**Kick-off memo: ETD39 transformer core half**

Transformer winders who supply makers of switch-mode power supplies want a second source for the ETD39 core half. Two identical halves close around a wound coil former and carry the transformer's flux. We plan for 1,000,000 halves a year at a factory cost of €0.40 each or less.

**It must fit what winders already stock (IEC 61185, mm)**
- Coil former: round bore 13.0; round flanges up to 29.1 across; length up to 28.4. One half enters from each end.
- Closed pair: 39.6 ± 0.4 from end to end, so that the clips fit; at most 40 wide and 13 thick, its middle within 0.5 of the bore axis.
- Two spring clips press on the ends, 17.3 either side of the bore axis, with up to 30 N each.

**It must do this, as a pair**
- Bear at least 4.5 V a turn, sine wave, at 100 kHz and 100 mT peak.
- Give at least 2,000 nH with a single turn and no spacer in the joint.
- Lose no more than 2.5 W at 100 kHz, 100 mT and 100 °C.

**Surroundings**
- It works inside a closed, dry supply, with the core at up to 100 °C.
- Former, tape and wire provide the safety insulation. The core may count as a live part.
- Coil leads leave at the ends of the former. Core edges that they cross there must be rounded.

**Our works**
We are a magnetic powder pressing works. Our presses move on one axis, without side tooling, and we have no labour for finishing pieces by hand.

# The design

**What the brief comes down to**

- **Flux section.** Volts a turn are 4.44 × frequency × flux density × area. For 4.5 V, the area is 4.5 / (4.44 × 100,000 × 0.1) = 101 mm². Every section along the path needs that much, at its worst tolerance.
- **Permeability.** The flux path of a closed pair is about 92 mm long. With some 123 mm² of section, 2,000 nH needs a relative permeability of about 1,200, before any loss at the joint.
- **Force.** Each clip presses with 30 N, 17.3 mm off the axis.

**1. A material that passes 100 kHz: manganese-zinc ferrite**

Pressed iron powder suits our presses, but at a permeability of about 100 it gives only some 170 nH. Manganese-zinc power ferrite has the permeability, and its high resistance keeps eddy currents small. It is brittle, so the shape has to avoid thin fins and keep its sections even.

**2. A round post to fill the round bore**

A square post that enters a 13.0 bore has sides of at most 9.2 mm. That is 85 mm², or 3.8 V a turn, which fails. A round post of 12.5 mm has 122.7 mm² and bears 5.4 V. With ± 0.3 for firing, it still enters the bore with 0.2 to spare on diameter. The half is also 12.5 thick, so the post doesn't stand out beyond the legs, and both stay within 12.8 at the top of the tolerance.

**3. Two return legs, hollowed around the coil**

For the 101 mm² alone, a single return leg would need about 8 mm of width at this thickness. Placed outside the flange, it would reach more than 22 mm from the axis, where the room ends at 20.5. Two legs share the flux and stay within 39.1 overall.

Flat inner faces, 15 mm from the axis, would leave 4.55 × 12.5 × 2 = 114 mm² in the legs, 7% less than in the post. Faces that follow the round coil use the corners as well. On a 30.0 mm circle the two legs total about 122.7 mm², the same as the post.

- A 31 mm circle would cut them to about 110 mm².
- A 29.4 mm circle would add about 8 mm² that the post can't fill.

At 30.0 ± 0.3, the window clears the largest flange by at least 0.3 a side when the former is centred. The legs are 4.55 thick at their thinnest.

**4. A back that matches, within the clip length**

Each half is 19.8 high, so a pair measures 39.6. The window is 14.6 deep, which gives the former 29.2 of length. That leaves 5.2 for the back. Its two branches total about 125 mm², so the back doesn't throttle the post.

The clips press directly over the legs, at 30 N / 61 mm² = 0.5 MPa. The bad case is a joint that touches only at the post. The back then bends over a lever of 17.3 − 6.25 = 11 mm. With the back taken as 11.5 wide throughout, the stress is 30 × 11 / (11.5 × 5.2² / 6) = 6.4 MPa. Ferrite bears several times that in bending.

**5. Press along the post**

Pressing across the thickness would trap the tool. The hollow leg faces lie about 0.9 mm deeper at mid-thickness than near their tips, and we have no side tooling. Along the post there is no undercut.

Cutting the window from a fired block would grind away over a third of the block with diamond tools, a million times a year. The cost aim rules that out, so powder is pressed to shape.

Pressing asks for these details:

- The back's sides are straight for 0.6 above the rear face, then slope in by 6° toward the window. As the piece leaves the die rear face first, the slopes come free at once. They take about 2 mm² from each branch of the back.
- Fillets of R0.3 where post and legs meet the back keep the unfired piece from cracking at the step. They are lower than the 0.4 of end clearance that a centred former has at nominal sizes.
- The outer leg corners are R0.5, so the die has no sharp corners there.

**6. Round the edges that the leads cross**

The back's window edges are R0.5 and the leg tips R1, so they don't cut tape or lead-outs. The punches and die form these radii, with no extra operation.

**7. One ground plane for the joint**

Air in the joint costs inductance. With 122.7 mm², a total gap of 0.077 mm would by itself hold the pair to 2,000 nH. A fired half may bow by an estimated 0.07 mm, which can open 0.14 in a pair, so fired faces won't do. Post and leg faces lie in one plane, open to a flat wheel, and are ground together. The aim is one plane within 0.01.

No other face is ground. The half stays uncoated, since the former, tape and wire insulate it. Both choices serve the cost aim.

**Making**

1. Press ferrite powder along the post in a carbide die, with separate punch levels. The tools are oversize for shrinkage, and the pole faces carry about 0.4 of grinding stock.
2. Fire the piece standing on its flat rear face.
3. Tumble off the pressing burr.
4. Grind the three pole faces in one holding, with the rear face as datum.
5. Wash, check for chips, size and inductance, and pack in trays.

**Bought parts**

There are none. The winder supplies former, wire, tape and clips.

**Assembly, by the winder**

1. Wind and insulate the former.
2. Wipe the pole faces clean.
3. Push one half into each end.
4. Rub the faces together and line up the legs, because the post has play in the bore.
5. Fit both clips, then test inductance and insulation.

**Check against the brief**

| Target | Verdict |
|---|---|
| Bore 13.0 | Met: post 12.8 at most |
| Flanges 29.1 | Met: window 29.7 at least |
| Former length 28.4 | Met: 28.8 at least, with window depth held to ± 0.2; at 28.8 the root fillets keep a centred former about 0.02 off the post |
| Pair 39.6 ± 0.4 long | Met, with each half ground to 19.8 ± 0.2 |
| 40 wide, 13 thick, within 0.5 of the axis | Met: 39.8 and 12.8 at most, if the winder lines up the halves within 0.2; play in the bore shifts them by 0.4 at most |
| Clips, 30 N each | Met: 6.4 MPa in the bad case, about 8 with the back at its thinnest |
| 4.5 V a turn | Met: 5.4 V nominal; 4.7 V in the legs with all tolerances against them |
| 2,000 nH | To be tested; estimate 3,000 nH ± 25% |
| 2.5 W a pair | To be tested; estimate 0.8 W a half, 1.6 W a pair |
| Core at up to 100 °C | To be tested; the Curie point is estimated above 200 °C |
| Rounded edges at the leads | Met: R0.5 and R1 |
| One pressing axis, no hand finishing | Met: no undercut along the post; burrs are tumbled off |
| 1,000,000 a year | Press, kiln and grinding line suit it; capacity to be confirmed |
| €0.40 | Not costed; pressing to shape, one grinding pass and no coating serve it |

**Trade-offs accepted**

- The ground rims are sharp and can chip, so halves travel in trays. A cracked half is replaced.
- Bare ferrite counts as a conductor, so the winder must keep the safety distances.
- With no gap, the core suits transformers. A choke that stores energy needs a version with a shorter post.

design.py (build123d, millimetres) builds the pieces and their assembly, and ends with product, the parts list, where each made piece names the folder of its shop programs. Its other words: bodies: what moves as one, the first standing still; order: each copy with the way it comes from, and how far; part_of: the larger machine; yearly: how many are made in a year; spec: the ratings, loads, sizes and flows of such a product; tools: tool points with their payload.

FILE: design.py
"""ETD39 core half of MnZn power ferrite, ungapped and uncoated."""
from math import radians, tan

from build123d import *


# Faces that mate with the ETD39 coil former and the second half (IEC 61185)
WIDTH = 39.1            # A, over the legs
HEIGHT = 19.8           # B, rear face to the ground pole faces
THICKNESS = 12.5        # C
WINDOW_DEPTH = 14.6     # D, takes half the former's length
WINDOW_D = 30.0         # E, 29.3 at least for the former's flanges; leaves the legs the post's section
POST_D = 12.5           # F, enters the former's 13.0 bore
BACK = HEIGHT - WINDOW_DEPTH

# Reliefs and radii that let the pressed powder leave the die whole
RELIEF_ANGLE = 6        # the back's sides slope toward the windows
LAND = 0.6              # straight band between the rear face and the reliefs
LEG_OUTER_R = 0.5
LEG_INNER_R = 1.0
BACK_EDGE_R = 0.5
ROOT_R = 0.3
RUN_OUT = 2             # reliefs and root fillets run out past the die's outline

# The transformer's two spring clips are sold apart; they press on the rear face
CLIP_NEWTONS = 30       # each, at most
CLIP_X = (WIDTH + WINDOW_D) / 4     # over the middle of each leg


def make_core_half(height=HEIGHT):
    """Rear face on z = 0; post and legs point along +z, the pressing axis."""
    relief_base = THICKNESS + 2 * LAND * tan(radians(RELIEF_ANGLE))
    with BuildPart() as core:
        # Back, with its side reliefs and rounded window edges
        # Plain, flat rear face
        with BuildSketch(Plane.YZ) as back:
            Trapezoid(relief_base, BACK, 90 - RELIEF_ANGLE, align=(Align.CENTER, Align.MIN))
            fillet(back.vertices().group_by(Axis.Y)[-1], BACK_EDGE_R)
        extrude(amount=WIDTH / 2 + RUN_OUT, both=True)

        # Two concave legs and the round post
        with BuildSketch() as poles:
            RectangleRounded(WIDTH + RUN_OUT, THICKNESS, LEG_OUTER_R)
            Circle(WINDOW_D / 2, mode=Mode.SUBTRACT)
            tips = poles.vertices().filter_by_position(Axis.X, -WINDOW_D / 2, WINDOW_D / 2)
            fillet(tips, LEG_INNER_R)
            Circle(POST_D / 2)
        extrude(amount=height)

        # Fillets at their roots
        fillet(core.edges(Select.NEW), ROOT_R)

        # Outline of the die
        with BuildSketch():
            RectangleRounded(WIDTH, THICKNESS, LEG_OUTER_R)
        extrude(amount=height, mode=Mode.INTERSECT)
    return core.part


if __name__ == "__main__":
    core_half = make_core_half()
    assembly = Compound(children=[
        Location((0, HEIGHT / 2, THICKNESS / 2), (90, 0, 0)) * core_half,  # Core half-1
    ])

product = {
    "name": "ETD39 ferrite core half",
    "yearly": 1000000,
    "part_of": "switch-mode power transformer",
    "pieces": {
        "Core half": {"folder": "core_half", "material": "ceramic ferrite MnZn", "finish": "#62636a ferrite"},
    },
    "bodies": {"core": ["Core half-1"]},
    "order": [{"put": ["Core half-1"]}],
    "spec": {
        "size": [WIDTH, HEIGHT, THICKNESS],
        "grams": 29,
        "mates": [["Core half-1", "ETD core 39"]],
        "swap": {"pull": [0, 1, 0], "grip": "Core half-1", "live": False, "tools": True},
        "loads": [
            {"on": "Core half-1", "newtons": CLIP_NEWTONS, "way": [0, -1, 0], "at": [x, HEIGHT / 2, THICKNESS / 2]}
            for x in (-CLIP_X, CLIP_X)
        ],
        "hz": 100000,
        "watts_lost": 0.8,      # one half at 100 mT and 100 C, in a usual power grade
        "cooling": "AN",
    },
}
